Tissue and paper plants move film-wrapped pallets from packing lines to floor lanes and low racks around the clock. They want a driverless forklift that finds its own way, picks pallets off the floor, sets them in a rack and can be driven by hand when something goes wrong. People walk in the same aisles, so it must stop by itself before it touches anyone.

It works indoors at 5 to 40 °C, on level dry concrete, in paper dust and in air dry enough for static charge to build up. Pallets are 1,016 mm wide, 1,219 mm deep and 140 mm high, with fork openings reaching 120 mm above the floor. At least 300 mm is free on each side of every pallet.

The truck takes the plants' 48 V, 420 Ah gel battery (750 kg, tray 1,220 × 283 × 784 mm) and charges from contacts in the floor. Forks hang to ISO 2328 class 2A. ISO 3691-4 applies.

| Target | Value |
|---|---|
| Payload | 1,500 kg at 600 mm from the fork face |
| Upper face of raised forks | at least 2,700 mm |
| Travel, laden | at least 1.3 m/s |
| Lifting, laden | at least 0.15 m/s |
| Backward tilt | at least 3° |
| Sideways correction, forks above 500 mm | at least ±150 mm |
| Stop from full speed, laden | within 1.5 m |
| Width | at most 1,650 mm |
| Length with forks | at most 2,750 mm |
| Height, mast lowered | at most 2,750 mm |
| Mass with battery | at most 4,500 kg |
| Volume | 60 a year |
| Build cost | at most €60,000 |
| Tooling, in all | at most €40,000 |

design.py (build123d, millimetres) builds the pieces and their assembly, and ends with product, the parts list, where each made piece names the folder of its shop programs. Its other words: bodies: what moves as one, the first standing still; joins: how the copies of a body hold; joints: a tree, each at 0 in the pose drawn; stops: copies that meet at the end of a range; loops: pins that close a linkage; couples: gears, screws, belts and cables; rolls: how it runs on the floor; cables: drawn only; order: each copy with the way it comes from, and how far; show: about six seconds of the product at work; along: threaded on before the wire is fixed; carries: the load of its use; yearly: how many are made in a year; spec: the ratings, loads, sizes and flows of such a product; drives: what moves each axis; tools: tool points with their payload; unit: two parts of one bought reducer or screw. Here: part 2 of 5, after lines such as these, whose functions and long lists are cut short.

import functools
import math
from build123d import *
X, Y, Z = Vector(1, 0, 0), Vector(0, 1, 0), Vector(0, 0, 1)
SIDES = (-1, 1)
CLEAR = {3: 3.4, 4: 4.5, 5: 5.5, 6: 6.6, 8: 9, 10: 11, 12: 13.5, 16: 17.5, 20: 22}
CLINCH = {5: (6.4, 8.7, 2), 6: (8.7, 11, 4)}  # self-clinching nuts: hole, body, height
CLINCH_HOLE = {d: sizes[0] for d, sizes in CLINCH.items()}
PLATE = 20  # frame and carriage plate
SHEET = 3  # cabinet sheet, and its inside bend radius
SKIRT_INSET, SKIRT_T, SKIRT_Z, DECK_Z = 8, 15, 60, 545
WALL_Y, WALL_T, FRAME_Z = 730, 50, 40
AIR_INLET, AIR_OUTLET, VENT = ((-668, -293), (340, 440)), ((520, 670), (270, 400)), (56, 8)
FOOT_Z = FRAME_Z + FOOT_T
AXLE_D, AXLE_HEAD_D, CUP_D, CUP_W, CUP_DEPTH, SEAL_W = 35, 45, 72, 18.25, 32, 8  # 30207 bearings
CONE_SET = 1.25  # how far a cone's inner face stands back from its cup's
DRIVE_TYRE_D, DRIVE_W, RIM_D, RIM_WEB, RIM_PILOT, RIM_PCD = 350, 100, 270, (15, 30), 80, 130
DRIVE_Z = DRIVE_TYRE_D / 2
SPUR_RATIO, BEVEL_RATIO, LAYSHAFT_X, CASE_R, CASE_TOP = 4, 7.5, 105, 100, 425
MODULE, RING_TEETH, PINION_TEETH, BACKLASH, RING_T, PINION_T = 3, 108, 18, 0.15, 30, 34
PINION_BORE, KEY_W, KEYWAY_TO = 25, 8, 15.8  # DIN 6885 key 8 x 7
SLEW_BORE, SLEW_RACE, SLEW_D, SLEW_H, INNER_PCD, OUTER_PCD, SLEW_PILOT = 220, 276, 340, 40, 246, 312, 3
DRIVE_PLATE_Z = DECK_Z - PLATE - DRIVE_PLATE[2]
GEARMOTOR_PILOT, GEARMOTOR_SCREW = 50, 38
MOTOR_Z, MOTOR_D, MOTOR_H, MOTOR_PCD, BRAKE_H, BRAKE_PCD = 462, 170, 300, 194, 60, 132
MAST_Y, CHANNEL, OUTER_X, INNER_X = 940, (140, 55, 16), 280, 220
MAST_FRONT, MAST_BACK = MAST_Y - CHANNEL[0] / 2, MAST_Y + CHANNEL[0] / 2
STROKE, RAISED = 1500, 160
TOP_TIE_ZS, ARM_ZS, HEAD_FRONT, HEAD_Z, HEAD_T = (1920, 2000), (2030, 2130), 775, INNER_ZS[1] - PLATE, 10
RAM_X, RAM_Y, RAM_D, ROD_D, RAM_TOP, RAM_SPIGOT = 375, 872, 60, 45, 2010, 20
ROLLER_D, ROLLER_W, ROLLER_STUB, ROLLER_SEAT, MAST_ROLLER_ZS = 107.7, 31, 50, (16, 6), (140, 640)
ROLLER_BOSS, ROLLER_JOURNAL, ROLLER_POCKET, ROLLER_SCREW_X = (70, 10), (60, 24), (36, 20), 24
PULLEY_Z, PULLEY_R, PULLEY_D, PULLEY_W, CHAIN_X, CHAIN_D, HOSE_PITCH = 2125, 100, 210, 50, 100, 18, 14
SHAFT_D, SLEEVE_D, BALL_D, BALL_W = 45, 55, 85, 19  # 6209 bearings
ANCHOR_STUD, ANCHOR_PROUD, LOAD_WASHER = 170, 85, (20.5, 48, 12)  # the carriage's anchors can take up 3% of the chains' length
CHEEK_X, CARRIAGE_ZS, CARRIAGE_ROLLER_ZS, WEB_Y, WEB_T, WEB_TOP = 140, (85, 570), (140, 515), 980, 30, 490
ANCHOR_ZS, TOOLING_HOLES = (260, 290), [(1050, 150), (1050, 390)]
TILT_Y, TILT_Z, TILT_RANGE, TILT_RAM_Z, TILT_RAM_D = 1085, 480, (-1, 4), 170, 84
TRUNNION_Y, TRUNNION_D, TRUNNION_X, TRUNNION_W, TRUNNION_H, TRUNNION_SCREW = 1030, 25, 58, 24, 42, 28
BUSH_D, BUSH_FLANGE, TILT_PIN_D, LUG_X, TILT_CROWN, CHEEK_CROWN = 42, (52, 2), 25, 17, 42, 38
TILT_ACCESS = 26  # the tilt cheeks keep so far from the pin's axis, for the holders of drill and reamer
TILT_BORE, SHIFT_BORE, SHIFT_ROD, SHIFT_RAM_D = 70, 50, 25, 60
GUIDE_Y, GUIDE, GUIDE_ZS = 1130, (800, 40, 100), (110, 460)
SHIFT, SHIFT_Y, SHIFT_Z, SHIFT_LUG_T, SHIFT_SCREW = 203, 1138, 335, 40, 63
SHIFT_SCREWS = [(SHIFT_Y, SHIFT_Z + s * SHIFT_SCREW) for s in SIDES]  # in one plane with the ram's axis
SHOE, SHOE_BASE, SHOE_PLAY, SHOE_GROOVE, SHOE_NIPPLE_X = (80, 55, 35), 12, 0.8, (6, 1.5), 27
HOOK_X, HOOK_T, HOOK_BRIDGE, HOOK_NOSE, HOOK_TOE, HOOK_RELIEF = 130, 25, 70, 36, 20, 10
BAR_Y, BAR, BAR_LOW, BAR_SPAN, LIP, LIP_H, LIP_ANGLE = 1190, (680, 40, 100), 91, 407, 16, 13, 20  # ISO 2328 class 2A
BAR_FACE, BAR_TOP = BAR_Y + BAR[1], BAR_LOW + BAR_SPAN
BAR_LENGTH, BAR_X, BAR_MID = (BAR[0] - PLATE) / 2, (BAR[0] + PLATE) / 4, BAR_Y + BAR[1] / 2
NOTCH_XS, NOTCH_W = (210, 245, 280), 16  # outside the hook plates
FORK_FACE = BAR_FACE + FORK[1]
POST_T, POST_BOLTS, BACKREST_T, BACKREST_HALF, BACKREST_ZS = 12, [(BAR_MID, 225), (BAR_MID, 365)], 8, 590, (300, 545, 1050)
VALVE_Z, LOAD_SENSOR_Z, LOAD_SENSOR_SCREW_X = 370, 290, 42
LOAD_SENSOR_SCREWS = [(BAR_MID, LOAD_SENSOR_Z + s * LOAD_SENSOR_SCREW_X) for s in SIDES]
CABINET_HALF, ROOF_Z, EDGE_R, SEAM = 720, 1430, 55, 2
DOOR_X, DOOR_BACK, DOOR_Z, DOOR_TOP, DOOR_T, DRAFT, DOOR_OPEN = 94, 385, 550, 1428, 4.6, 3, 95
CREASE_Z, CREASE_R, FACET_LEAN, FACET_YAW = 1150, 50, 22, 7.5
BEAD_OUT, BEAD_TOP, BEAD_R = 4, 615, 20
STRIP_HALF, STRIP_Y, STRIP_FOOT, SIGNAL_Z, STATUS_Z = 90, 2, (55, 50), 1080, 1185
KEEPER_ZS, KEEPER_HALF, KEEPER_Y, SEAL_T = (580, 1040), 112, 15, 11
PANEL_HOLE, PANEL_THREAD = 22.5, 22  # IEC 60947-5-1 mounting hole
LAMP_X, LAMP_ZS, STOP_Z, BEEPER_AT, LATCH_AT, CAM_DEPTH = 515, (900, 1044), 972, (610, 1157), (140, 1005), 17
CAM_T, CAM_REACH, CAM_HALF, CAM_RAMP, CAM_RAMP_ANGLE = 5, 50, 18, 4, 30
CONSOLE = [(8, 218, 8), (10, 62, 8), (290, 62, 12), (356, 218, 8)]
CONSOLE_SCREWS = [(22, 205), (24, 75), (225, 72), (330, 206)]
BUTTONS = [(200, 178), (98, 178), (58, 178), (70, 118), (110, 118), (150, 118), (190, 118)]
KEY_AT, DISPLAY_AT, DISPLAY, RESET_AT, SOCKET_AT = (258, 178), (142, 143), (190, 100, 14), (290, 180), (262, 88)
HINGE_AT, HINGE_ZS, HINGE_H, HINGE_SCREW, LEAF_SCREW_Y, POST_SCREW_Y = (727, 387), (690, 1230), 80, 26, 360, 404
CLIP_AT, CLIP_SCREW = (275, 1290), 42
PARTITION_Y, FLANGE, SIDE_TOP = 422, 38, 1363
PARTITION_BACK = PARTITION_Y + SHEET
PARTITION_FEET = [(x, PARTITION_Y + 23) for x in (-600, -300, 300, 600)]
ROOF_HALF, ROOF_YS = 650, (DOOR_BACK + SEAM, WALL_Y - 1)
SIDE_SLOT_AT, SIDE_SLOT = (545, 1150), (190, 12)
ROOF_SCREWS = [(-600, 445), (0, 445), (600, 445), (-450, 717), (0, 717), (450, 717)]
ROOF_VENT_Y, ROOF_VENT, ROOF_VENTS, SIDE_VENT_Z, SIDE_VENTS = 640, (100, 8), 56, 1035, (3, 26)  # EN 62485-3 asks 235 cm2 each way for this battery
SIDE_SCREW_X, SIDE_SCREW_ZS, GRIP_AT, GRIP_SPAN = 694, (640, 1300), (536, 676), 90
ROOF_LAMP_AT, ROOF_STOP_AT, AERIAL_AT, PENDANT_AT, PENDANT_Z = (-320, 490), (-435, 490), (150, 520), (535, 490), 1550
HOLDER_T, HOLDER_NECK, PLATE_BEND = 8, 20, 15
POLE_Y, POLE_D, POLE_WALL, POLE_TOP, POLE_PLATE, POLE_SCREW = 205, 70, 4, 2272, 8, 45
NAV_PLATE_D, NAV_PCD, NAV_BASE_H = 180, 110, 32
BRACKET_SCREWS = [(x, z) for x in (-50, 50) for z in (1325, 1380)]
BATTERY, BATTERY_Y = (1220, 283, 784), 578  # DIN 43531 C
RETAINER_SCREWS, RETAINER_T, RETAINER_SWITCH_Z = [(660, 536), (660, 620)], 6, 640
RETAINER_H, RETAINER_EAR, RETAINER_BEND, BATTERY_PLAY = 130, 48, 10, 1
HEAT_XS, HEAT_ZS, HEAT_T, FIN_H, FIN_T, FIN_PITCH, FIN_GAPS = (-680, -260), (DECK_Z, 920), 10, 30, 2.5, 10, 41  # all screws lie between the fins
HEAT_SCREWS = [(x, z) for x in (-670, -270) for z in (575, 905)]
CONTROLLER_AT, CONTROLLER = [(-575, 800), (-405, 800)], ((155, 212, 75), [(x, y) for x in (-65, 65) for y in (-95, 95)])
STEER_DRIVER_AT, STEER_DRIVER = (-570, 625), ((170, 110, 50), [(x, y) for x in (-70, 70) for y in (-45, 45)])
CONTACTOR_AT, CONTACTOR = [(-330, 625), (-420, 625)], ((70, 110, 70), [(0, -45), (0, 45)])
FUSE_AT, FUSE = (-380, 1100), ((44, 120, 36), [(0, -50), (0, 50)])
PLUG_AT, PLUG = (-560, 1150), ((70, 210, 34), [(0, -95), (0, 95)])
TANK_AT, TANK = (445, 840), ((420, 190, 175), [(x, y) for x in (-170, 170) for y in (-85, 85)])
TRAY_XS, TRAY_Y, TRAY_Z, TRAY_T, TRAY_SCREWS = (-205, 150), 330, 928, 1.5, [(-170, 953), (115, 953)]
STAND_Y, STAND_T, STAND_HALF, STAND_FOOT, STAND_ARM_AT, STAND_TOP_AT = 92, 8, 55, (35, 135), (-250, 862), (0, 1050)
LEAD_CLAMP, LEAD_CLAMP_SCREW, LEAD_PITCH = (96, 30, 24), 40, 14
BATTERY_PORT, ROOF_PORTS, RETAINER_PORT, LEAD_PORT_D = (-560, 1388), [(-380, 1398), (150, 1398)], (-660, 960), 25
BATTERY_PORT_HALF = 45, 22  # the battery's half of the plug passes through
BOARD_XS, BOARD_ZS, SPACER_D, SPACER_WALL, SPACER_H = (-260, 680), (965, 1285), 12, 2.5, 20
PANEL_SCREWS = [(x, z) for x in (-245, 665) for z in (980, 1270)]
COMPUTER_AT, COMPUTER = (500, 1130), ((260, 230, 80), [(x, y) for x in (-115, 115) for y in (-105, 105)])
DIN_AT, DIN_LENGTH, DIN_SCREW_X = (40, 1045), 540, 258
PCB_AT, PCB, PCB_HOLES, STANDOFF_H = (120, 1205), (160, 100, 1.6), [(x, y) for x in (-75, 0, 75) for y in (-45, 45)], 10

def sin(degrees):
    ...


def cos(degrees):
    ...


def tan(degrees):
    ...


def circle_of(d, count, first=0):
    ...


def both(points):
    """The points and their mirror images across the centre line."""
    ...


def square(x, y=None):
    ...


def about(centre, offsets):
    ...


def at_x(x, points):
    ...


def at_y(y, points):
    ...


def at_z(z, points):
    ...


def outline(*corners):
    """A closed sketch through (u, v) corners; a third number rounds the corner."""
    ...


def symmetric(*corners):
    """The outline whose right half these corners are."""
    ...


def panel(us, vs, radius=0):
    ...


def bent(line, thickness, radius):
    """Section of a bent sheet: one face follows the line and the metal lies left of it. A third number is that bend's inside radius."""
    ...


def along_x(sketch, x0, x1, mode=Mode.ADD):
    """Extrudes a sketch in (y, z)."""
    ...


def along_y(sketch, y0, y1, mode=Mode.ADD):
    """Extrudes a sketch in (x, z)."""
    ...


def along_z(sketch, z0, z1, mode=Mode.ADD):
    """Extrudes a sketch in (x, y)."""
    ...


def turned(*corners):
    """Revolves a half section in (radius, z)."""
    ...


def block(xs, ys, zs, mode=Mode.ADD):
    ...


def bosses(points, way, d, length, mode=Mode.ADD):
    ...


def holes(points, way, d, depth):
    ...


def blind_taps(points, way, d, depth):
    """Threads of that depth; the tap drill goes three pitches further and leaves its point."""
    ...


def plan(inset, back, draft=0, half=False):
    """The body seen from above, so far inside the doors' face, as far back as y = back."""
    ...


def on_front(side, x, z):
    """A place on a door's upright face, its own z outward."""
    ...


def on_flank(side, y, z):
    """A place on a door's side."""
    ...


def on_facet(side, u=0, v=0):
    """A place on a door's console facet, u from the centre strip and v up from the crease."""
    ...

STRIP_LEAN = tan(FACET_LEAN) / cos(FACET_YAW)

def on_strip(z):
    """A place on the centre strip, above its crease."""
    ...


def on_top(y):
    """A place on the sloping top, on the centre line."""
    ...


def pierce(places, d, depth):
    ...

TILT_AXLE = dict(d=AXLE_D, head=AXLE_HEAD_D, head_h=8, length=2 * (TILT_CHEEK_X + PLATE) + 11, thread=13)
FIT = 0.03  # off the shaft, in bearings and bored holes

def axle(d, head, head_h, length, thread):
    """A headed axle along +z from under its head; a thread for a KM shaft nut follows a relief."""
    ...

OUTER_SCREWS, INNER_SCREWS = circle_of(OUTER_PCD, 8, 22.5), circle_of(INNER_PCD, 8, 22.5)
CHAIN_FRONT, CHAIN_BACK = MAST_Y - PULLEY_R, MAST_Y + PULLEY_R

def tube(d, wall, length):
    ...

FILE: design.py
def make_outer_sleeve():
    return tube(SLEEVE_D, 4.5, INNER_X - CHANNEL[2] - CHAIN_X - PULLEY_W / 2 - 0.5)


# Carriage, tilt frame and shift frame


def make_carriage_cheek():
    (low, top), crown = CARRIAGE_ZS, CHEEK_CROWN
    with BuildPart() as cheek:
        along_x(outline((MAST_Y - 50, low, 20), (TILT_Y - 5, low, 20), (TILT_Y - 5, TILT_Z - 80, 20), (TILT_Y + crown, TILT_Z - 35, 20), (TILT_Y + crown, TILT_Z + crown, 30), (MAST_BACK + 30, TILT_Z + crown, 20), (MAST_BACK - 20, top, 20), (MAST_Y - 50, top, 20)), -PLATE / 2, PLATE / 2)
        holes([(-PLATE / 2, MAST_Y, z) for z in CARRIAGE_ROLLER_ZS], X, ROLLER_STUB, PLATE)
        holes([(-PLATE / 2, TILT_Y, TILT_Z)], X, BUSH_D, PLATE)
        holes(at_x(-PLATE / 2, TOOLING_HOLES), X, CLEAR[8], PLATE)
        holes([(0, TILT_Y, TILT_Z)], Z, 6, crown)
    return cheek.part


TILT_RAM_SCREWS = about((0, TILT_RAM_Z), square(TRUNNION_X, TRUNNION_SCREW))
VALVE_SCREWS = both([(52, VALVE_Z)])


def make_carriage_web():
    with BuildPart() as web:
        along_y(panel((-CHEEK_X, CHEEK_X), (CARRIAGE_ZS[0] + 10, WEB_TOP)), 0, WEB_T)
        holes([(0, 0, TILT_RAM_Z)], Y, TILT_RAM_D + 6, WEB_T)
        holes(at_y(0, TILT_RAM_SCREWS), Y, 10, WEB_T)
        blind_taps(at_y(WEB_T, VALVE_SCREWS), -Y, 8, 20)
    return web.part


def make_anchor_plate():
    t = ANCHOR_ZS[1] - ANCHOR_ZS[0]
    with BuildPart() as plate:
        along_z(symmetric((CHEEK_X, WEB_Y + WEB_T), (CHEEK_X, CHAIN_BACK + 32), (66, CHAIN_BACK + 32, 8), (50, CHAIN_BACK - 5, 8)), 0, t)
        holes(at_z(0, both([(CHAIN_X, CHAIN_BACK)])), Z, CLEAR[20], t)
    return plate.part


GREASE_D = 3


def make_tilt_bush():
    """Its bore closes by about as much as it is pressed in."""
    bore, r, (flange, t) = AXLE_D / 2 + 0.07, BUSH_D / 2 + 0.04, BUSH_FLANGE
    with BuildPart() as bush:
        turned((bore, -PLATE), (r - 0.6, -PLATE), (r, 1 - PLATE), (r, 0), (flange / 2, 0), (flange / 2, t - 0.3), (bore + 0.5, t - 0.3), (bore, t - 0.8))
        holes([(-r, 0, -PLATE / 2)], X, GREASE_D, 2 * r)
    return bush.part


def make_tilt_axle():
    return axle(**TILT_AXLE)


def make_guide_rail():
    with BuildPart() as rail:
        Box(*GUIDE, align=(Align.CENTER, Align.MIN, Align.MIN))
    return rail.part


def make_tilt_cheek():
    low, top, back = GUIDE_ZS[0] + 30, TILT_Z + TILT_CROWN, GUIDE_Y + GUIDE[1] - 4
    above, below = GUIDE_ZS[0] + GUIDE[2], GUIDE_ZS[1]
    with BuildPart() as cheek:
        along_x(outline((GUIDE_Y, low), (GUIDE_Y, above), (back, above), (back, SHIFT_Z - 42, 5), (SHIFT_Y - 36, SHIFT_Z - 42, 15), (SHIFT_Y - 36, SHIFT_Z + 42, 15), (back, SHIFT_Z + 42, 5), (back, below), (GUIDE_Y, below),
                        (GUIDE_Y, top), (TILT_Y - 42, top, 35), (TILT_Y - 42, TILT_RAM_Z + 70, 30), (TILT_Y + TILT_ACCESS, TILT_RAM_Z + TILT_ACCESS, 20), (TILT_Y + TILT_ACCESS, low, 5)), -PLATE / 2, PLATE / 2)
        holes([(-PLATE / 2, TILT_Y, TILT_Z)], X, AXLE_D, PLATE)
        holes(at_x(-PLATE / 2, SHIFT_SCREWS), X, 10, PLATE)
        holes([(0, TILT_Y, TILT_Z)], Z, 8, TILT_CROWN)
    return cheek.part


def make_tilt_lug():
    with BuildPart() as lug:
        along_x(outline((GUIDE_Y - TILT_Y, -30), (GUIDE_Y - TILT_Y, 36), (-30, 36, 28), (-30, -30, 28)), 0, PLATE)
        holes([(0, 0, 0)], X, TILT_PIN_D, PLATE)
    return lug.part


TILT_PIN_GRIP = 2 * (LUG_X + PLATE) + 0.5


def make_tilt_pin():
    r, end = (TILT_PIN_D - FIT) / 2, TILT_PIN_GRIP + 6
    with BuildPart() as pin:  # the groove takes a DIN 471 ring
        turned((0, -5), (17, -5), (17.5, -4.5), (17.5, 0), (r, 0), (r, TILT_PIN_GRIP), (11.95, TILT_PIN_GRIP), (11.95, TILT_PIN_GRIP + 1.3), (r, TILT_PIN_GRIP + 1.3), (r, end - 1), (r - 1, end), (0, end))
    return pin.part


SHOE_Y = GUIDE_Y + GUIDE[1] / 2
SHOE_TOP, SHOE_LOW = GUIDE_ZS[1] + GUIDE[2] + SHOE_BASE, GUIDE_ZS[0] - SHOE_BASE - 1


def make_shoe():
    """Its back lies on z = 0; the guide rail runs along x in the slot. A groove leads the nipple's grease across the floor and up both flanks."""
    (length, width, height), slot, (groove, deep) = SHOE, GUIDE[1] + SHOE_PLAY, SHOE_GROOVE
    with BuildPart() as shoe:
        Box(length, width, height, align=(Align.CENTER, Align.CENTER, Align.MIN))
        block((-length / 2, length / 2), (-slot / 2, slot / 2), (SHOE_BASE, height), Mode.SUBTRACT)
        with BuildSketch(Plane.XY.offset(SHOE_BASE - deep)), Locations((SHOE_NIPPLE_X, 0)):
            SlotOverall(slot + 2 * deep, groove, rotation=90)
        extrude(amount=height, mode=Mode.SUBTRACT)
        holes([(0, 0, 0)], Z, 8, SHOE_BASE)
        holes([(SHOE_NIPPLE_X, 0, 0)], Z, 6, SHOE_BASE)
    return shoe.part


def make_hook_plate():
    """Round reliefs take the stress out of the corners over the upper shoe."""
    front, back, top, low = SHOE_Y - SHOE[1] / 2 - 0.1, SHOE_Y + SHOE[1] / 2 + 0.1, SHOE_TOP + HOOK_BRIDGE, SHOE_LOW - HOOK_TOE
    with BuildPart() as plate:
        along_x(outline((front + 4, low, 5), (BAR_Y, low, 5), (BAR_Y, BAR_LOW + BAR[2]), (BAR_FACE, BAR_LOW + BAR[2]), (BAR_FACE, BAR_TOP - BAR[2]), (BAR_Y, BAR_TOP - BAR[2]), (BAR_Y, BAR_TOP), (BAR_FACE, BAR_TOP),
                        (BAR_FACE, top - 50, 20), (BAR_Y, top, 20), (front - HOOK_NOSE, top, 15), (front - HOOK_NOSE, SHOE_TOP - SHOE[2], 5), (front, SHOE_TOP - SHOE[2]), (front, SHOE_TOP), (back, SHOE_TOP), (back, SHOE_LOW), (front + 4, SHOE_LOW)), -HOOK_T / 2, HOOK_T / 2)
        holes(at_x(-HOOK_T / 2, [(front + 2, SHOE_TOP - 2), (back - 2, SHOE_TOP - 2)]), X, HOOK_RELIEF, HOOK_T)
        holes([(0, SHOE_Y, top)], -Z, CLEAR[8], HOOK_BRIDGE)
        holes([(0, SHOE_Y, low)], Z, CLEAR[8], HOOK_TOE)
    return plate.part


def bar_section():
    """ISO 2328 class 2 bar: the fork face on y = 0, the lip's edge on z = 0."""
    _, t, h = BAR
    return outline((0, 0), (-LIP, 0), (-LIP - LIP_H * tan(LIP_ANGLE), -LIP_H), (-t, -LIP_H), (-t, -h), (0, -h))


def make_fork_bar():  # half a carriage bar, which fits the mill
    half = BAR_LENGTH / 2
    with BuildPart() as bar:
        along_x(bar_section(), -half, half)
        with Locations(*[(x - BAR_X, -BAR[1] / 2, 0) for x in NOTCH_XS]):
            Box(NOTCH_W, BAR[1], 2 * LIP_H, mode=Mode.SUBTRACT)
    return bar.part


def make_mirrored_fork_bar():
    with BuildPart() as bar:
        add(make_fork_bar())
        mirror(about=Plane.YZ, mode=Mode.REPLACE)
    return bar.part


def make_centre_upright():
    with BuildPart() as upright:
        along_x(panel((BAR_Y - 8, BAR_FACE + 8), (BAR_LOW - 8, BAR_TOP + 8), 8), -PLATE / 2, PLATE / 2)
        holes(at_x(-PLATE / 2, LOAD_SENSOR_SCREWS), X, 6, PLATE)
    return upright.part


def make_end_upright():
    with BuildPart() as upright:
        along_x(panel((BAR_Y, BAR_FACE), (BAR_LOW + BAR[2], BAR_TOP - BAR[2])), 0, PLATE)
        holes(at_x(0, POST_BOLTS), X, 12, PLATE)
    return upright.part


def make_shift_lug():
    """It carries the ram's force across to both fork bars; its ends are welded through, and dressed flush under the backrest's post."""
    low, top = BAR_LOW + BAR[2], BAR_TOP - BAR[2]
    with BuildPart() as lug:
        along_x(outline((BAR_Y, low), (BAR_FACE, low), (BAR_FACE, top), (BAR_Y, top), (BAR_Y - 25, SHIFT_Z + 30, 10), (SHIFT_Y - 26, SHIFT_Z + 30, 22), (SHIFT_Y - 26, SHIFT_Z - 30, 22), (BAR_Y - 25, SHIFT_Z - 30, 10), (BAR_Y, SHIFT_Z - 70, 10)), 0, SHIFT_LUG_T)
        holes([(0, SHIFT_Y, SHIFT_Z)], X, CLEAR[16], SHIFT_LUG_T)
        blind_taps(at_x(SHIFT_LUG_T, POST_BOLTS), -X, 12, 24)
    return lug.part


def make_backrest_post():
    back = FORK_FACE - BACKREST_T
    with BuildPart() as post:
        along_x(outline((BAR_Y, BAR_LOW + BAR[2], 8), (BAR_FACE, BAR_LOW + BAR[2], 8), (back, BAR_TOP - BAR[2], 50), (back, BACKREST_ZS[2] - 10), (back - 30, BACKREST_ZS[2] - 10, 8), (BAR_Y, BAR_TOP + 60, 50)), -POST_T / 2, POST_T / 2)
        holes(at_x(-POST_T / 2, POST_BOLTS), X, CLEAR[12], POST_T)
    return post.part


def make_backrest():
    low, middle, top = BACKREST_ZS
    wing = BAR[0] / 2 + 30
    with BuildPart() as grid:
        along_y(symmetric((wing, middle, 15), (wing, low, 15), (BACKREST_HALF, low, 30), (BACKREST_HALF, top, 30)), -BACKREST_T, 0)
        with BuildSketch(Plane.XZ):
            with Locations((0, (middle + top) / 2)), GridLocations(105, 0, 6, 1):
                RectangleRounded(75, top - middle - 90, 15)
            with Locations(*both([(x, (low + top) / 2) for x in (wing + 65, wing + 150)])):
                RectangleRounded(55, top - low - 90, 15)
        extrude(amount=BACKREST_T, mode=Mode.SUBTRACT)
    return grid.part


# Cabinet


@functools.cache
def door_form(inset, back, bottom):
    """The right door as a solid, so far inside its outer face."""
    top = Plane(on_top(DOOR_BACK)).offset(-inset)
    facet = Plane(on_facet(1)).offset(-inset)
    lies_on = lambda plane, edge: abs(plane.to_local_coords(edge @ 0.5).Z) < 1e-3 and (edge @ 0.5).X > 1 and (edge @ 0.5).Y < back - 1
    with BuildPart() as bead:
        along_z(plan(inset - BEAD_OUT, back, DRAFT, half=True), bottom, BEAD_TOP - inset)
        fillet([e for e in bead.edges() if lies_on(Plane.XY.offset(BEAD_TOP - inset), e)], BEAD_R - inset)
    with BuildPart() as form:
        along_z(plan(inset, back, DRAFT, half=True), bottom, ROOF_Z + 50)
        split(bisect_by=top, keep=Keep.BOTTOM)
        split(bisect_by=facet, keep=Keep.BOTTOM)
        fillet([e for e in form.edges() if lies_on(facet, e) and not lies_on(top, e)], CREASE_R - inset)
        fillet([e for e in form.edges() if lies_on(top, e)], EDGE_R - inset)
        add(bead.part)
    return form.part


CONSOLE_FITTINGS = {-1: [KEY_AT, *BUTTONS], 1: [RESET_AT, SOCKET_AT, DISPLAY_AT]}


def leaf_screws(side):
    return [on_flank(side, LEAF_SCREW_Y, z + s * HINGE_SCREW) for z in HINGE_ZS for s in SIDES]


CLIP_SCREWS = [on_flank(-1, CLIP_AT[0], CLIP_AT[1] + s * CLIP_SCREW) for s in SIDES]


def door_holes(side):
    """Each size of hole in a door, with its places."""
    front = [on_front(side, *at) for at in [*[(LAMP_X, z) for z in (*LAMP_ZS, STOP_Z)], BEEPER_AT, LATCH_AT]]
    return {PANEL_HOLE: front + [on_facet(side, *at) for at in CONSOLE_FITTINGS[side]],
            CLEAR[4]: [on_facet(side, *at) for at in CONSOLE_SCREWS],
            CLEAR[5]: leaf_screws(side) + CLIP_SCREWS * (side < 0)}


def door(side):
    with BuildPart() as shell:
        add(door_form(0, DOOR_BACK, DOOR_Z))
        add(door_form(DOOR_T, DOOR_BACK + 20, DOOR_Z - 120), mode=Mode.SUBTRACT)
        split(bisect_by=Plane.YZ.offset(DOOR_X))
        if side < 0:
            mirror(about=Plane.YZ, mode=Mode.REPLACE)
        for d, places in door_holes(side).items():
            pierce(places, d, 2 * DOOR_T)
    return shell.part


def make_left_door():
    return door(-1)


def make_right_door():
    return door(1)


def console(side):
    with BuildPart() as plate:
        along_z(outline(*[(side * u, v, r) for u, v, r in CONSOLE]), 0, SHEET)
        holes([(side * u, v, 0) for u, v in CONSOLE_FITTINGS[side]], Z, PANEL_HOLE, SHEET)
        holes([(side * u, v, 0) for u, v in CONSOLE_SCREWS], Z, CLEAR[4], SHEET)
    return plate.part


def make_button_panel():
    return console(-1)


def make_display_panel():
    return console(1)


def make_latch_cam():
    """The ramps on its paddle draw the door onto its seal."""
    with BuildPart() as cam:
        along_z(Rot(Z=-90) * symmetric((10, -10, 6), (10, 16, 6), (CAM_HALF, 24, 4), (CAM_HALF, CAM_REACH, 4)), -CAM_T, 0)
        for s in SIDES:
            along_x(outline((s * CAM_HALF, -CAM_RAMP), (s * CAM_HALF, 0), (s * (CAM_HALF - CAM_RAMP / tan(CAM_RAMP_ANGLE)), 0)), 0, CAM_REACH, Mode.SUBTRACT)
        Box(8.2, 8.2, 2 * CAM_T, mode=Mode.SUBTRACT)
    return cam.part


POLE_SCREWS = [on_top(POLE_Y) * Pos(*at) for at in square(POLE_SCREW)]
POLE_LEAD_D = 30


def make_centre_strip():
    brow_y = (STRIP_Y + STRIP_LEAN * (DOOR_TOP - DOOR_BACK * tan(DRAFT) - CREASE_Z)) / (1 - STRIP_LEAN * tan(DRAFT))
    line = [(DOOR_BACK, DOOR_TOP), (brow_y, DOOR_TOP - (DOOR_BACK - brow_y) * tan(DRAFT), EDGE_R - SHEET), (STRIP_Y, CREASE_Z, CREASE_R - SHEET), (STRIP_Y, DECK_Z), (STRIP_FOOT[1] + 18, DECK_Z)]
    with BuildPart() as strip:
        along_x(bent(line, SHEET, SHEET), -STRIP_HALF, STRIP_HALF)
        holes(at_z(DECK_Z, both([STRIP_FOOT])), Z, CLEAR[8], SHEET)
        holes([(0, STRIP_Y, SIGNAL_Z)], Y, PANEL_HOLE, SHEET)
        pierce([on_strip(STATUS_Z)], PANEL_HOLE, SHEET)
        pierce(POLE_SCREWS, CLEAR[8], SHEET)
        pierce([on_top(POLE_Y)], POLE_LEAD_D, SHEET)
    return strip.part


def make_door_keeper():
    back = STRIP_Y + SHEET
    with BuildPart() as keeper:
        along_z(bent([(-KEEPER_HALF, KEEPER_Y), (-62, KEEPER_Y), (-44, back), (44, back), (62, KEEPER_Y), (KEEPER_HALF, KEEPER_Y)], SHEET, SHEET), *KEEPER_ZS)
    return keeper.part


PARTITION_NUTS = HEAT_SCREWS + PANEL_SCREWS + TRAY_SCREWS + about(PLUG_AT, PLUG[1]) + about(FUSE_AT, FUSE[1]) + about(TANK_AT, TANK[1])
POST_SCREWS = [(POST_SCREW_Y, z + s * HINGE_SCREW) for z in HINGE_ZS for s in SIDES]


def battery_port(margin=0):
    u, v = (half + margin for half in BATTERY_PORT_HALF)
    return panel((-u, u), (-v, v), 8 + margin)


def make_partition():
    """Its side flanges are the door posts."""
    bend, top, post_y, foot = 2 * SHEET, ROOF_Z - SHEET, DOOR_BACK + 2 * SEAM, DECK_Z + 20
    web, crown = CABINET_HALF - bend, CABINET_HALF - 80
    with BuildPart() as partition:
        along_y(symmetric((crown, DECK_Z + bend), (web - 30, DECK_Z + bend + 4), (web - 10, foot), (web, foot), (web, SIDE_TOP), (web - 10, SIDE_TOP), (crown, top - bend - 10), (crown, top - bend)), PARTITION_Y, PARTITION_BACK)
        along_x(bent([(PARTITION_Y, DECK_Z + bend + 1), (PARTITION_Y, DECK_Z), (PARTITION_Y + FLANGE, DECK_Z)], SHEET, SHEET), -crown, crown)
        along_x(bent([(PARTITION_Y + FLANGE, top), (PARTITION_Y, top), (PARTITION_Y, top - bend - 1)], SHEET, SHEET), -crown, crown)
        for s in SIDES:
            along_z(bent([(s * CABINET_HALF, post_y), (s * CABINET_HALF, PARTITION_BACK), (s * (web - 1), PARTITION_BACK)][::s], SHEET, SHEET), foot, SIDE_TOP)
            holes(at_x(s * CABINET_HALF, POST_SCREWS), -s * X, CLINCH_HOLE[5], SHEET)
        holes(at_z(DECK_Z, PARTITION_FEET), Z, CLEAR[8], SHEET)
        holes(at_z(top, ROOF_SCREWS[:3]), -Z, CLINCH_HOLE[6], SHEET)
        holes(at_y(PARTITION_Y, PARTITION_NUTS), Y, CLINCH_HOLE[6], SHEET)
        holes(at_y(PARTITION_Y, both([(SIDE_SCREW_X, z) for z in SIDE_SCREW_ZS])), Y, CLEAR[6], SHEET)
        holes(at_y(PARTITION_Y, BRACKET_SCREWS), Y, CLEAR[8], SHEET)
        holes(at_y(PARTITION_Y, ROOF_PORTS + [RETAINER_PORT]), Y, LEAD_PORT_D, SHEET)
        along_y(Pos(*BATTERY_PORT) * battery_port(), PARTITION_Y, PARTITION_BACK, Mode.SUBTRACT)
    return partition.part


HOLDER_SCREWS = about(PENDANT_AT, both([(22, 55)]))


def make_roof():
    with BuildPart() as roof:
        along_z(panel((-ROOF_HALF, ROOF_HALF), ROOF_YS, 2), ROOF_Z - SHEET, ROOF_Z)
        holes(at_z(ROOF_Z, ROOF_SCREWS), -Z, CLEAR[6], SHEET)
        holes(at_z(ROOF_Z, [ROOF_LAMP_AT, ROOF_STOP_AT, AERIAL_AT]), -Z, PANEL_HOLE, SHEET)
        holes(at_z(ROOF_Z, HOLDER_SCREWS), -Z, CLINCH_HOLE[5], SHEET)
        with BuildSketch(Plane.XY.offset(ROOF_Z)):  # the battery's gas leaves at the highest place
            with Locations((0, ROOF_VENT_Y)), GridLocations(20, 0, ROOF_VENTS, 1):
                SlotOverall(*ROOF_VENT, rotation=90)
        extrude(amount=-SHEET, mode=Mode.SUBTRACT)
    return roof.part


def side_panel(side):
    """It takes the cabinet's round top edge with it, so that the battery rolls out with plug and leads lying on its cells."""
    edge, face, relief = side * (CABINET_HALF - FLANGE), side * CABINET_HALF, 3 * SHEET
    with BuildPart() as cover:
        along_z(bent([(edge, PARTITION_BACK), (face, PARTITION_BACK), (face, WALL_Y), (edge, WALL_Y)][::side], SHEET, SHEET), DOOR_Z, SIDE_TOP)
        block((face, face - side * SHEET), (PARTITION_BACK + relief, WALL_Y - relief), (SIDE_TOP, SIDE_TOP + SHEET))
        along_y(bent([(face, SIDE_TOP + SHEET), (face, ROOF_Z), (side * (ROOF_HALF + SEAM), ROOF_Z)][::side], SHEET, EDGE_R - SHEET), *ROOF_YS)
        for y in (PARTITION_BACK, WALL_Y - SHEET):
            holes([(side * SIDE_SCREW_X, y, z) for z in SIDE_SCREW_ZS], Y, CLINCH_HOLE[6], SHEET)
        holes([(face, GRIP_AT[0], GRIP_AT[1] + s * GRIP_SPAN / 2) for s in SIDES], -side * X, CLEAR[5], SHEET)
    return cover.part


def make_left_side():
    with BuildPart() as cover:
        add(side_panel(-1))
        with BuildSketch(Plane.YZ.offset(-CABINET_HALF)), Locations(SIDE_SLOT_AT):
            SlotOverall(*SIDE_SLOT)
        extrude(amount=SHEET, mode=Mode.SUBTRACT)
    return cover.part

def make_right_side():
    with BuildPart() as cover:
        add(side_panel(1))
        with BuildSketch(Plane.YZ.offset(CABINET_HALF)):  # battery vents
            with Locations((BATTERY_Y, SIDE_VENT_Z)), GridLocations(70, 22, *SIDE_VENTS):
                SlotOverall(*VENT)
        extrude(amount=-SHEET, mode=Mode.SUBTRACT)
    return cover.part


def make_pendant_holder():
    top = PENDANT_Z - ROOF_Z + 25
    with BuildPart() as holder:
        along_x(bent([(0, top), (0, 0), (75, 0)], HOLDER_T, PLATE_BEND), -35, 35)
        for s in SIDES:
            along_y(outline((s * 35, 46), (s * HOLDER_NECK / 2, 54, 6), (s * HOLDER_NECK / 2, 80, 6), (s * 35, 90)), 0, HOLDER_T, Mode.SUBTRACT)
        holes([(x - PENDANT_AT[0], y - PENDANT_AT[1], 0) for x, y in HOLDER_SCREWS], Z, CLEAR[5], HOLDER_T)
    return holder.part


def make_pole_bracket():
    under = lambda y: (y, DOOR_TOP - (DOOR_BACK - y) * tan(DRAFT) - SHEET / cos(DRAFT))
    with BuildPart() as bracket:
        along_x(bent([(PARTITION_Y, BRACKET_SCREWS[0][1] - 20), under(PARTITION_Y), under(POLE_Y - POLE_SCREW - 15)], POLE_PLATE, PLATE_BEND), -80, 80)
        holes(at_y(PARTITION_Y, BRACKET_SCREWS), -Y, 8, POLE_PLATE)
        pierce(POLE_SCREWS, 8, 2 * POLE_PLATE)
        pierce([on_top(POLE_Y)], POLE_LEAD_D, 2 * POLE_PLATE)
    return bracket.part


def make_pole_foot():
    half = POLE_SCREW + 15
    with BuildPart() as foot:
        along_z(panel((-half, half), (-half, half), 15), 0, POLE_PLATE)
        holes(at_z(0, square(POLE_SCREW)), Z, CLEAR[8], POLE_PLATE)
        holes([(0, 0, 0)], Z, POLE_LEAD_D, POLE_PLATE)
    return foot.part


POLE_Z = on_top(POLE_Y).position.Z + POLE_PLATE / cos(DRAFT)


def make_pole():
    with BuildPart() as pole:
        bosses([(0, 0, -10)], Z, POLE_D, POLE_TOP - POLE_Z + 10)
        holes([(0, 0, -10)], Z, POLE_D - 2 * POLE_WALL, POLE_TOP)
        split(bisect_by=Plane(Rot(X=DRAFT)))
    return pole.part


NAV_SCREWS = circle_of(NAV_PCD, 3, 90)


def make_scanner_plate():
    with BuildPart() as plate:
        bosses([(0, 0, 0)], Z, NAV_PLATE_D, POLE_PLATE)
        holes([(0, 0, 0)], Z, POLE_LEAD_D, POLE_PLATE)
        holes(at_z(0, NAV_SCREWS), Z, CLEAR[6], POLE_PLATE)
    return plate.part


# Inside the cabinet

HEAT_UNIT_SCREWS = [p for at, unit in [*[(at, CONTROLLER) for at in CONTROLLER_AT], (STEER_DRIVER_AT, STEER_DRIVER), *[(at, CONTACTOR) for at in CONTACTOR_AT]] for p in about(at, unit[1])]
DIN_SCREWS = about(DIN_AT, both([(DIN_SCREW_X, 0)]))


def heat_section():
    """A heat sink profile. Its fins end on y = 0, where the partition closes them to ducts."""
    with BuildSketch() as sketch:
        add(panel(HEAT_XS, (-FIN_H - HEAT_T, 0)))
        with Locations((sum(HEAT_XS) / 2, -FIN_H / 2)), GridLocations(FIN_PITCH, 0, FIN_GAPS, 1):
            Rectangle(FIN_PITCH - FIN_T, FIN_H, mode=Mode.SUBTRACT)
    return sketch.sketch


def make_heat_plate():
    with BuildPart() as plate:
        along_z(heat_section(), *HEAT_ZS)
        holes(at_y(-FIN_H, HEAT_SCREWS), -Y, CLEAR[6], HEAT_T)
        holes(at_y(-FIN_H, HEAT_UNIT_SCREWS), -Y, 6, HEAT_T)
    return plate.part


LEAD_CLAMP_SCREWS = about(STAND_ARM_AT, [(0, s * LEAD_CLAMP_SCREW) for s in SIDES]) + about(STAND_TOP_AT, both([(LEAD_CLAMP_SCREW, 0)]))
STAND_BACK = STAND_Y + STAND_T


def make_cable_stand():
    """It stands behind the centre strip, and carries the leads of the steered motor."""
    half, low, top = STAND_HALF, DECK_Z + STAND_T + PLATE_BEND, STAND_TOP_AT[1] + 25
    tip, under, over = STAND_ARM_AT[0] - 25, STAND_ARM_AT[1] - half, STAND_ARM_AT[1] + half
    with BuildPart() as stand:
        along_y(outline((half, low), (half, top, 10), (-half, top, 10), (-half, over, 20), (tip, over, 10), (tip, under, 10), (-half, under, 20), (-half, low)), STAND_Y, STAND_BACK)
        along_x(bent([(STAND_Y, low + 1), (STAND_Y, DECK_Z), (STAND_FOOT[1] + 18, DECK_Z)], STAND_T, PLATE_BEND), -half, half)
        holes(at_z(DECK_Z, both([STAND_FOOT])), Z, CLEAR[8], STAND_T)
        holes(at_y(STAND_Y, LEAD_CLAMP_SCREWS), Y, 6, STAND_T)
    return stand.part


def make_electrical_panel():
    with BuildPart() as plate:
        along_y(panel(BOARD_XS, BOARD_ZS, 8), 0, SHEET)
        holes(at_y(0, PANEL_SCREWS), Y, CLEAR[6], SHEET)
        holes(at_y(0, about(COMPUTER_AT, COMPUTER[1])), Y, CLINCH_HOLE[6], SHEET)
        holes(at_y(0, DIN_SCREWS), Y, CLINCH_HOLE[5], SHEET)
        holes(at_y(0, about(PCB_AT, PCB_HOLES)), Y, 3, SHEET)
    return plate.part


def make_panel_spacer():
    return tube(SPACER_D, SPACER_WALL, SPACER_H)


def make_retainer():
    """It stops the battery on its rollers, and its ears hold it fore and aft."""
    t, r, reach, ear = RETAINER_T, RETAINER_BEND, RETAINER_SCREWS[0][0] - BATTERY[0] / 2, BATTERY[1] / 2 + BATTERY_PLAY
    with BuildPart() as retainer:
        along_x(symmetric((65, t + r), (ear - r - 15, RETAINER_EAR), (ear - r, RETAINER_EAR), (ear - r, RETAINER_H)), 0, t)
        along_y(bent([(0, t + r + 1), (0, 0), (reach + 20, 0)], t, r), -65, 65)
        for s in SIDES:
            along_z(bent([(-RETAINER_EAR, s * ear), (0, s * ear), (0, s * (ear - r - 1))][::s], t, r), RETAINER_EAR, RETAINER_H)
        holes([(reach, s * (RETAINER_SCREWS[1][1] - RETAINER_SCREWS[0][1]) / 2, 0) for s in SIDES], Z, CLEAR[10], RETAINER_T)
        holes([(0, 0, RETAINER_SWITCH_Z - DECK_Z)], X, 12, RETAINER_T)
    return retainer.part


def make_io_board():
    with BuildPart() as board:
        Box(*PCB, align=(Align.CENTER, Align.CENTER, Align.MIN))
        holes(at_z(0, PCB_HOLES), Z, 3.2, PCB[2])
    return board.part


# Standard fasteners

HEX = {4: (7, 2.8, 3.2), 5: (8, 3.5, 4.7), 8: (13, 5.3, 6.8), 10: (16, 6.4, 8.4), 12: (18, 7.5, 10.8), 16: (24, 10, 14.8), 20: (30, 12.5, 18)}  # across flats, head, nut
CAP = {3: (5.5, 2.5), 4: (7, 3), 5: (8.5, 4), 6: (10, 5), 8: (13, 6), 10: (16, 8), 12: (18, 10), 16: (24, 14)}  # head, key
BUTTON = {4: (7.6, 2.2, 2.5), 5: (9.5, 2.75, 3), 6: (10.5, 3.3, 4), 8: (14, 4.4, 5)}  # head, height, key
COUNTERSUNK = {5: (11.2, 3, 2.2)}  # head, key, its depth
LOCK_NUT_H, WASHER = {4: 5, 5: 6.2, 16: 19.6}, {4: (4.3, 9, 0.8), 5: (5.3, 10, 1)}  # a washer's bore, outside and thickness


def hexagon(flats, z0, z1, mode=Mode.ADD):
    along_z(outline(*circle_of(flats / cos(30), 6)), z0, z1, mode)


@functools.cache
def cap_screw(d, length):
    head, key = CAP[d]
    with BuildPart() as screw:
        turned((0, -length), (d / 2 - 0.5, -length), (d / 2, 0.5 - length), (d / 2, 0), (head / 2, 0), (head / 2, 0.9 * d), (head / 2 - 0.1 * d, d), (0, d))
        hexagon(key, 0.45 * d, d, Mode.SUBTRACT)
    return screw.part


@functools.cache
def button_screw(d, length):
    head, height, key = BUTTON[d]
    with BuildPart() as screw:
        turned((0, -length), (d / 2 - 0.5, -length), (d / 2, 0.5 - length), (d / 2, 0), (head / 2, 0), (head / 2, 0.3 * height), (0.3 * head, height), (0, height))
        hexagon(key, 0.3 * height, height, Mode.SUBTRACT)
    return screw.part


def sunk_screw(d, length):
    r, (head, key, depth) = d / 2, COUNTERSUNK[d]
    with BuildPart() as screw:
        turned((0, -length), (r - 0.5, -length), (r, 0.5 - length), (r, r - head / 2), (head / 2, 0), (0, 0))
        hexagon(key, -depth, 0, Mode.SUBTRACT)
    return screw.part


@functools.cache
def hex_bolt(d, length):
    with BuildPart() as bolt:
        turned((0, -length), (d / 2 - 0.6, -length), (d / 2, 0.6 - length), (d / 2, 0), (0, 0))
        hexagon(HEX[d][0], 0, HEX[d][1])
    return bolt.part


@functools.cache
def nut(d):
    with BuildPart() as piece:
        hexagon(HEX[d][0], 0, HEX[d][2])
        holes([(0, 0, 0)], Z, d, HEX[d][2])
    return piece.part


@functools.cache
def lock_nut(d):
    flats, _, height = HEX[d]
    with BuildPart() as piece:
        add(nut(d))
        turned((d / 2, height), (0.47 * flats, height), (0.4 * flats, LOCK_NUT_H[d]), (d / 2, LOCK_NUT_H[d]))
    return piece.part


@functools.cache
def clinch_nut(d):
    hole, body, height = CLINCH[d]
    with BuildPart() as piece:
        turned((d / 2, -0.9), (hole / 2, -0.9), (hole / 2, 0), (body / 2, 0), (body / 2, height), (d / 2, height))
    return piece.part


def make_nipple():
    with BuildPart() as nipple:
        turned((0, -5.5), (3, -5.5), (3, 0), (2.4, 0), (2.4, 6), (3.25, 8), (2, 10.5), (0, 10.5))
        hexagon(7, 0, 3)
    return nipple.part


def make_switch_nut():
    with BuildPart() as piece:
        hexagon(18, 0, 6)
        holes([(0, 0, 0)], Z, 12, 6)
    return piece.part


def set_screw(d, length):
    with BuildPart() as screw:
        turned((0, -length), (d / 2 - 0.6, -length), (d / 2, 0.6 - length), (d / 2, 0), (0, 0))
        hexagon(d / 2, -0.6 * d, 0, Mode.SUBTRACT)
    return screw.part


def ring(bore, d, height):
    return tube(d, (d - bore) / 2, height)


def shaft_nut(bore, d, height):
    with BuildPart() as piece:
        add(ring(bore, d, height))
        with PolarLocations(d / 2, 4):
            Box(5, 5, 2 * height, mode=Mode.SUBTRACT)
    return piece.part


def make_panel_nut():
    with BuildPart() as piece:
        hexagon(27, 0, 6)
        holes([(0, 0, 0)], Z, PANEL_THREAD, 6)
    return piece.part


def make_circlip():
    with BuildPart() as clip:
        add(ring(23.9, 32, 1.2))
        block((0, 20), (-2, 2), (0, 1.2), Mode.SUBTRACT)
    return clip.part


def grommet(hole, wall):
    """It lines a hole in a wall that lies below z = 0."""
    r = hole / 2
    with BuildPart() as lining:
        turned((r - 3, 2), (r + 4, 2), (r + 4, 0), (r, 0), (r, -wall), (r + 1, -wall), (r, -wall - 2), (r - 3, -wall - 2))
    return lining.part


def make_port_trim():
    with BuildPart() as trim:
        along_z(battery_port(4), 0, 2)
        along_z(battery_port(), -SHEET, 0)
        along_z(battery_port(0.6), -SHEET - 2, -SHEET)
        along_z(battery_port(-3), -SHEET - 2, 2, Mode.SUBTRACT)
    return trim.part


def make_standoff():
    with BuildPart() as post:
        hexagon(5.5, 0, STANDOFF_H)
        bosses([(0, 0, 0)], -Z, 3, 6)
        holes([(0, 0, STANDOFF_H)], -Z, 3, 7)
    return post.part


# Bought wheels, bearings and gearing


def tyre(bore, d, width):
    with BuildPart() as band:
        turned((bore / 2, -width / 2), (d / 2, 4 - width / 2, 6), (d / 2, width / 2 - 4, 6), (bore / 2, width / 2))
    return band.part


def make_bearing_cup():
    with BuildPart() as cup:
        turned((28.1, 0), (CUP_D / 2, 0), (CUP_D / 2, 15), (32.1, 15))
    return cup.part


def make_bearing_cone():
    with BuildPart() as cone:
        turned((AXLE_D / 2, CONE_SET), (28.4, CONE_SET), (32.05, 15), (25, 15), (25, CUP_W), (AXLE_D / 2, CUP_W))
    return cone.part


BALL_SHOULDER, BALL_PITCH = SHAFT_D / 2 + 6, (SHAFT_D + BALL_D) / 4


def make_ball_inner():
    shoulder, track = BALL_SHOULDER, BALL_PITCH
    with BuildPart() as race:
        turned((SHAFT_D / 2, 0), (shoulder, 0), (shoulder, 5), (track, 5), (track, BALL_W - 5), (shoulder, BALL_W - 5), (shoulder, BALL_W), (SHAFT_D / 2, BALL_W))
    return race.part


def make_ball_outer():
    seal, track = BALL_SHOULDER + 0.05, BALL_PITCH + 0.05
    with BuildPart() as race:
        turned((seal, 0), (BALL_D / 2, 0), (BALL_D / 2, BALL_W), (seal, BALL_W), (seal, BALL_W - 4.95), (track, BALL_W - 4.95), (track, 4.95), (seal, 4.95))
    return race.part


STUB_END, ROLLER_COVER = ROLLER_BOSS[1] + ROLLER_JOURNAL[1], ROLLER_BOSS[1] + ROLLER_W - 2
ROLLER_SCREWS = both([(ROLLER_SCREW_X, 0)])


def combined_roller(*hub):
    """The ring stands over z = 0 on a hub of that half section, and a small cross roller in its cover takes side loads."""
    r, low = ROLLER_D / 2, ROLLER_BOSS[1]
    with BuildPart() as roller:
        turned(*hub, (r, low, 3), (r, low + ROLLER_W, 3), (32, low + ROLLER_W), (32, ROLLER_COVER), (0, ROLLER_COVER))
        bosses([(0, -10, OUTER_X - INNER_X - CHANNEL[2] - 0.2 - 14)], Y, 28, 20)
    return roller.part


def make_carriage_roller():
    """Its stub passes through the cheek, and is welded from behind."""
    r, end, (boss, low) = ROLLER_STUB / 2 - 0.1, 5 - PLATE, ROLLER_BOSS
    return combined_roller((0, end), (r, end), (r, 0), (boss / 2, 0), (boss / 2, low))


def make_roller_stub():
    """It is welded on bare, with a fillet of 8 round its boss; the roller follows when the mast is painted."""
    (pilot, depth), (boss, low), (pocket, deep), r = ROLLER_SEAT, ROLLER_BOSS, ROLLER_POCKET, (ROLLER_JOURNAL[0] - FIT) / 2
    with BuildPart() as stub:
        turned((0, 0.5 - depth), (pilot / 2 - 0.1, 0.5 - depth), (pilot / 2 - 0.1, 0), (boss / 2, 0), (boss / 2, low), (r, low), (r, STUB_END - 1), (r - 1, STUB_END), (0, STUB_END))
        holes([(0, 0, STUB_END)], -Z, pocket, deep)
        holes(at_z(STUB_END, ROLLER_SCREWS), -Z, 5, 14)
    return stub.part


def make_mast_roller():
    bore = ROLLER_JOURNAL[0] / 2
    with BuildPart() as roller:
        add(combined_roller((0, STUB_END), (bore, STUB_END), (bore, ROLLER_BOSS[1])))
        with Locations(*at_z(ROLLER_COVER, ROLLER_SCREWS)):
            CounterSinkHole(CLEAR[5] / 2, COUNTERSUNK[5][0] / 2, ROLLER_COVER - STUB_END, 90)
    return roller.part


MOTOR_SCREWS, BRAKE_SCREWS, ENCODER_SCREWS = circle_of(MOTOR_PCD, 4, 45), circle_of(BRAKE_PCD, 3, 90), both([(36, 0)])
SPUR_ZS, HUB_FACE = (380, 405), RIM_WEB[1]


def make_gearbox_case():
    with BuildPart() as case:
        bosses([(0, 0, 362)], Z, 280, CASE_TOP - 362)
        bosses([(LAYSHAFT_X, 0, 362)], Z, 2 * CASE_R, CASE_TOP - 362)
        bosses([(0, 0, CASE_TOP)], Z, SLEW_BORE - 0.1, MOTOR_Z - CASE_TOP)
        along_x(symmetric((70, DRIVE_Z), (55, 365)), 58, 148)
        bosses([(48, 0, DRIVE_Z)], X, 210, 100)
        bosses([(148, 0, DRIVE_Z)], X, 110, 8)
        holes([(66, 0, DRIVE_Z)], X, 188, 64)
        holes([(48, 0, DRIVE_Z)], X, 60.1, 96)
        holes([(LAYSHAFT_X, 0, DRIVE_Z)], Z, 40.1, 240)
        holes([(LAYSHAFT_X, 0, SPUR_ZS[0] - 2)], Z, 174, 29)
        holes([(0, 0, SPUR_ZS[0] - 2)], Z, 46, 90)
        holes([(0, 0, CASE_TOP - 0.05)], Z, 75, 16.1)
        holes([(0, 0, MOTOR_Z)], -Z, 110, 4)
        holes(at_z(CASE_TOP, INNER_SCREWS), -Z, 10, 16)
        holes(at_z(MOTOR_Z, MOTOR_SCREWS), -Z, 8, 20)
    return case.part


def make_gearbox_input():
    """The motor's keyed shaft slides into it, greased."""
    with BuildPart() as pinion:
        bosses([(0, 0, SPUR_ZS[0])], Z, 2 * LAYSHAFT_X / (1 + SPUR_RATIO) - 0.5, SPUR_ZS[1] - SPUR_ZS[0])
        bosses([(0, 0, SPUR_ZS[1])], Z, 36, 3)
        bosses([(0, 0, SPUR_ZS[1] + 3)], Z, 45.9, 44)
        bosses([(0, 0, CASE_TOP)], Z, 74.9, 16)
        holes([(0, 0, SPUR_ZS[1] + 47)], -Z, 24.04, 40)
        block((0, 15.3), (-4, 4), (SPUR_ZS[1] + 7, SPUR_ZS[1] + 47), Mode.SUBTRACT)
    return pinion.part


def make_gearbox_layshaft():
    r = LAYSHAFT_X * SPUR_RATIO / (1 + SPUR_RATIO) - 0.25
    with BuildPart() as shaft:
        turned((0, 238), (11, 238), (16, 266), (20, 272), (20, SPUR_ZS[0]), (r, SPUR_ZS[0]), (r, SPUR_ZS[1]), (0, SPUR_ZS[1]))
    return shaft.part


def make_gearbox_output():
    """Along the wheel's axle: pilot, flange, shaft and crown wheel."""
    with BuildPart() as hub:
        turned((0, RIM_WEB[0]), (RIM_PILOT / 2 - 0.05, RIM_WEB[0]), (RIM_PILOT / 2 - 0.05, HUB_FACE), (80, HUB_FACE), (80, 47.5), (30, 47.5), (30, 66.5), (90, 66.5), (90, 88), (63, 93), (63, 82), (30, 82), (30, 143), (0, 143))
        holes(at_z(HUB_FACE, circle_of(RIM_PCD, 5)), Z, 12, 17.5)
    return hub.part


def make_slew_inner():
    race = SLEW_RACE / 2 - 0.05
    with BuildPart() as inner:
        turned((SLEW_BORE / 2, 0), (race, 0), (race, 15), (race + 7, 22), (race, 29), (race, SLEW_H), (SLEW_BORE / 2, SLEW_H))
        holes(at_z(0, INNER_SCREWS), Z, CLEAR[10], SLEW_H)
    return inner.part


SLEW_Z = CASE_TOP + RING_T
SLEW_TOP = DRIVE_PLATE_Z + SLEW_PILOT - SLEW_Z


def make_slew_outer():
    race = SLEW_RACE / 2
    with BuildPart() as outer:
        turned((race, 6), (SLEW_D / 2 - 0.03, 6), (SLEW_D / 2 - 0.03, SLEW_TOP), (race, SLEW_TOP), (race, 29), (race + 7, 22), (race, 15))
        holes(at_z(SLEW_TOP, OUTER_SCREWS), -Z, 12, 30)
    return outer.part


def make_traction_stator():
    r = MOTOR_D / 2
    with BuildPart() as stator:
        turned((17.55, -3), (54.95, -3), (54.95, 0), (108, 0), (108, 14), (r, 14), (r, MOTOR_H - 4), (r - 4, MOTOR_H), (12.55, MOTOR_H), (12.55, MOTOR_H - 26), (70, MOTOR_H - 26), (70, MOTOR_H - 60), (50.5, MOTOR_H - 60), (50.5, 60), (70, 60), (70, 26), (17.55, 26))
        block((-45, 45), (-r - 28, -r + 13), (MOTOR_H - 90, MOTOR_H - 30))
        bosses([(x, -r - 14, MOTOR_H - 30) for x in (-28, 0, 28)], Z, 16, 8)
        holes(at_z(0, MOTOR_SCREWS), Z, CLEAR[8], 14)
        holes(at_z(MOTOR_H, BRAKE_SCREWS), -Z, 8, 16)
    return stator.part


def make_traction_rotor():
    top = MOTOR_H + BRAKE_H
    with BuildPart() as rotor:
        turned((0, -48), (12, -48), (12, -10), (17.5, -10), (17.5, 26.1), (24, 26.1), (24, 60), (50, 60), (50, MOTOR_H - 60), (20, MOTOR_H - 60), (20, MOTOR_H - 26.1), (12.5, MOTOR_H - 26.1), (12.5, top - 10), (6, top - 10), (6, top + 22), (0, top + 22))
        block((0, 15), (-3.98, 3.98), (-45, -13))  # DIN 6885 keys 8 x 7, for the pinion and the brake's hub
        block((0, 15.5), (-3.98, 3.98), (MOTOR_H + 2, MOTOR_H + 18))
        block((0, 7.5), (-1.98, 1.98), (top + 4, top + 20))  # DIN 6885 key 4 x 4, for the encoder
    return rotor.part


RELEASE_R, RELEASE_Z, RELEASE_TOP = 80, 38, 140  # the hand release's yoke and lever


def make_brake_body():
    """The hand release is reached through the right door, and latches open for towing."""
    with BuildPart() as body:
        revolve(Plane.YZ * panel((RELEASE_R - 2, RELEASE_R + 2), (RELEASE_Z - 8, RELEASE_Z + 8)), Axis((0, 0, 0), -Z), 180)
        for s in SIDES:
            bosses([(0, s * (RELEASE_R + 4), RELEASE_Z)], -s * Y, 20, 12)
        bosses([(RELEASE_R + 3, 0, RELEASE_Z - 8)], Z, 10, RELEASE_TOP - RELEASE_Z)
        bosses([(RELEASE_R + 3, 0, RELEASE_TOP)], -Z, 20, 30)
        turned((30, 0), (76, 0), (76, BRAKE_H - 2), (74, BRAKE_H), (16, BRAKE_H), (16, 19), (58, 19), (58, 8), (30, 8))
        holes(at_z(0, BRAKE_SCREWS), Z, CLEAR[8], BRAKE_H)
        holes(at_z(BRAKE_H, ENCODER_SCREWS), -Z, 4, 10)
    return body.part


def make_brake_disc():
    with BuildPart() as disc:
        turned((12.49, 2), (22, 2), (22, 8.2), (56, 8.2), (56, 18.8), (12.49, 18.8))
        block((0, 15.8), (-4, 4), (2, 18.8), Mode.SUBTRACT)
    return disc.part


def make_motor_encoder():
    with BuildPart() as encoder:
        turned((10.05, 0), (42, 0), (42, 3), (29, 3), (29, 34), (27, 36), (0, 36), (0, 25), (10.05, 25), (10.05, 16.05), (16.05, 16.05), (16.05, 7.95), (10.05, 7.95))
        holes(at_z(0, ENCODER_SCREWS), Z, CLEAR[4], 3)
    return encoder.part


def make_encoder_hub():
    """It is keyed, and can't slip on the motor's shaft."""
    with BuildPart() as hub:
        turned((6.5, 1), (10, 1), (10, 8), (16, 8), (16, 16), (10, 16), (10, 24), (6.01, 24), (6.01, 1.5))
        block((0, 7.8), (-2, 2), (1, 24), Mode.SUBTRACT)
    return hub.part


PINION_Z = CASE_TOP - (PINION_T - RING_T) / 2
GEARMOTOR_Z = DECK_Z - PLATE


def make_steer_motor():
    """Flange, planetary gearbox, motor and absolute encoder, from the drive plate up."""
    with BuildPart() as case:
        turned((16.05, -18), (GEARMOTOR_PILOT / 2 - 0.03, -18), (GEARMOTOR_PILOT / 2 - 0.03, 0), (42, 0), (42, 120), (46, 125), (46, 310), (42, 315), (29, 315), (29, 355), (0, 355), (0, 60), (30, 60), (30, 20), (16.05, 20))
        along_z(panel((-48, 48), (-48, 48), 8), 0, 12)
        holes([(0, 0, 0)], Z, 32.1, 20)
        block((-20, 20), (-58, -38), (220, 265))
        holes(at_z(0, square(GEARMOTOR_SCREW)), Z, CLEAR[8], 12)
    return case.part


def make_steer_output():
    shoulder = PINION_Z + PINION_T - GEARMOTOR_Z
    end, r = shoulder - PINION_T + 1, PINION_BORE / 2 - 0.02
    with BuildPart() as shaft:
        turned((0, end), (r - 0.6, end), (r, end + 0.6), (r, shoulder), (16, shoulder), (16, 20.1), (29.9, 20.1), (29.9, 59.9), (0, 59.9))
        block((0, KEYWAY_TO - 0.3), (0.03 - KEY_W / 2, KEY_W / 2 - 0.03), (end + 2, shoulder - 2))
        holes([(0, 0, end)], Z, 8, 22)
    return shaft.part


# Bought hydraulics and forks

RAM_FLOOR = RAM_TOP - 60 - STROKE - 40  # the piston's lowest place
RAM_PORT_Z = FOOT_Z + 70


def make_ram_barrel():
    r = RAM_D / 2
    with BuildPart() as barrel:
        turned((0, FOOT_Z - 10), (RAM_SPIGOT / 2, FOOT_Z - 10), (RAM_SPIGOT / 2, FOOT_Z), (r, FOOT_Z), (r, RAM_TOP - 2), (r - 2, RAM_TOP), (ROD_D / 2 + 0.05, RAM_TOP), (ROD_D / 2 + 0.05, RAM_TOP - 60), (25, RAM_TOP - 60),
               (25, RAM_FLOOR), (20, RAM_FLOOR), (20, FOOT_Z + 40), (0, FOOT_Z + 40))
        holes([(0, 0, FOOT_Z - 10)], Z, 12, 28)
        holes([(0, 0, RAM_PORT_Z)], X, 19, r)  # G1/2 port with its burst valve
    return barrel.part


def make_ram_rod():
    r = ROD_D / 2
    with BuildPart() as rod:
        turned((0, RAM_FLOOR), (24.95, RAM_FLOOR), (24.95, RAM_FLOOR + 40), (r, RAM_FLOOR + 40), (r, ARM_ZS[0] - 1), (r - 1, ARM_ZS[0]), (0, ARM_ZS[0]))
        holes([(0, 0, ARM_ZS[0])], -Z, 16, 36)
    return rod.part


def make_chain_anchor():
    with BuildPart() as anchor:
        block((-16, 16), (-12, 12), (0, 40))
        bosses([(0, 0, 0)], -Z, 20, ANCHOR_STUD)
        block((-10, 10), (-12, 12), (18, 40), Mode.SUBTRACT)
    return anchor.part


WEB_FACE, TILT_ARM, TILT_REACH = WEB_Y + WEB_T, TILT_Z - TILT_RAM_Z, TILT_Y - TRUNNION_Y
TILT_TRAVEL = [math.hypot(TILT_REACH + TILT_ARM * sin(a), TILT_ARM * (1 - cos(a))) - TILT_REACH for a in TILT_RANGE]
TILT_HEAD = TRUNNION_X - TRUNNION_W / 2 - 0.2  # half the square head between the trunnions


def make_tilt_barrel():
    """Along its rod, from its trunnions. Both ports and the holding valve lie in the head."""
    with BuildPart() as barrel:
        along_z(panel((-TILT_HEAD, TILT_HEAD), (-TILT_HEAD, TILT_HEAD), 8), -16, 16)
        bosses([(0, 0, 0)], -Z, TILT_RAM_D, 132)
        for s in SIDES:
            bosses([(0, 0, 0)], s * X, TRUNNION_D - 0.06, TRUNNION_X + TRUNNION_W / 2)
        holes([(0, 0, -100 + TILT_TRAVEL[0])], Z, TILT_BORE, 30 + TILT_TRAVEL[1] - TILT_TRAVEL[0])
        holes([(0, 0, 16)], -Z, 32.1, 70)
    return barrel.part


def make_tilt_rod():
    eye = TILT_REACH
    with BuildPart() as rod:
        turned((0, -100), (TILT_BORE / 2 - 0.05, -100), (TILT_BORE / 2 - 0.05, -70), (16, -70), (16, eye - 28), (13, eye - 28), (13, eye), (0, eye))
        bosses([(-16, 0, eye)], X, 56, 32)
        holes([(-16, 0, eye)], X, TILT_PIN_D, 32)
    return rod.part


def make_trunnion_bracket():
    half, foot = TRUNNION_W / 2, WEB_FACE - TRUNNION_Y
    with BuildPart() as bracket:
        block((-half, half), (-TRUNNION_SCREW - 12, TRUNNION_SCREW + 12), (foot, foot + TRUNNION_H))
        holes([(-half, 0, 0)], X, TRUNNION_D, TRUNNION_W)
        holes([(0, s * TRUNNION_SCREW, foot) for s in SIDES], Z, CLEAR[10], TRUNNION_H)
    return bracket.part


SHIFT_END = BAR[0] / 2 - SHIFT_LUG_T
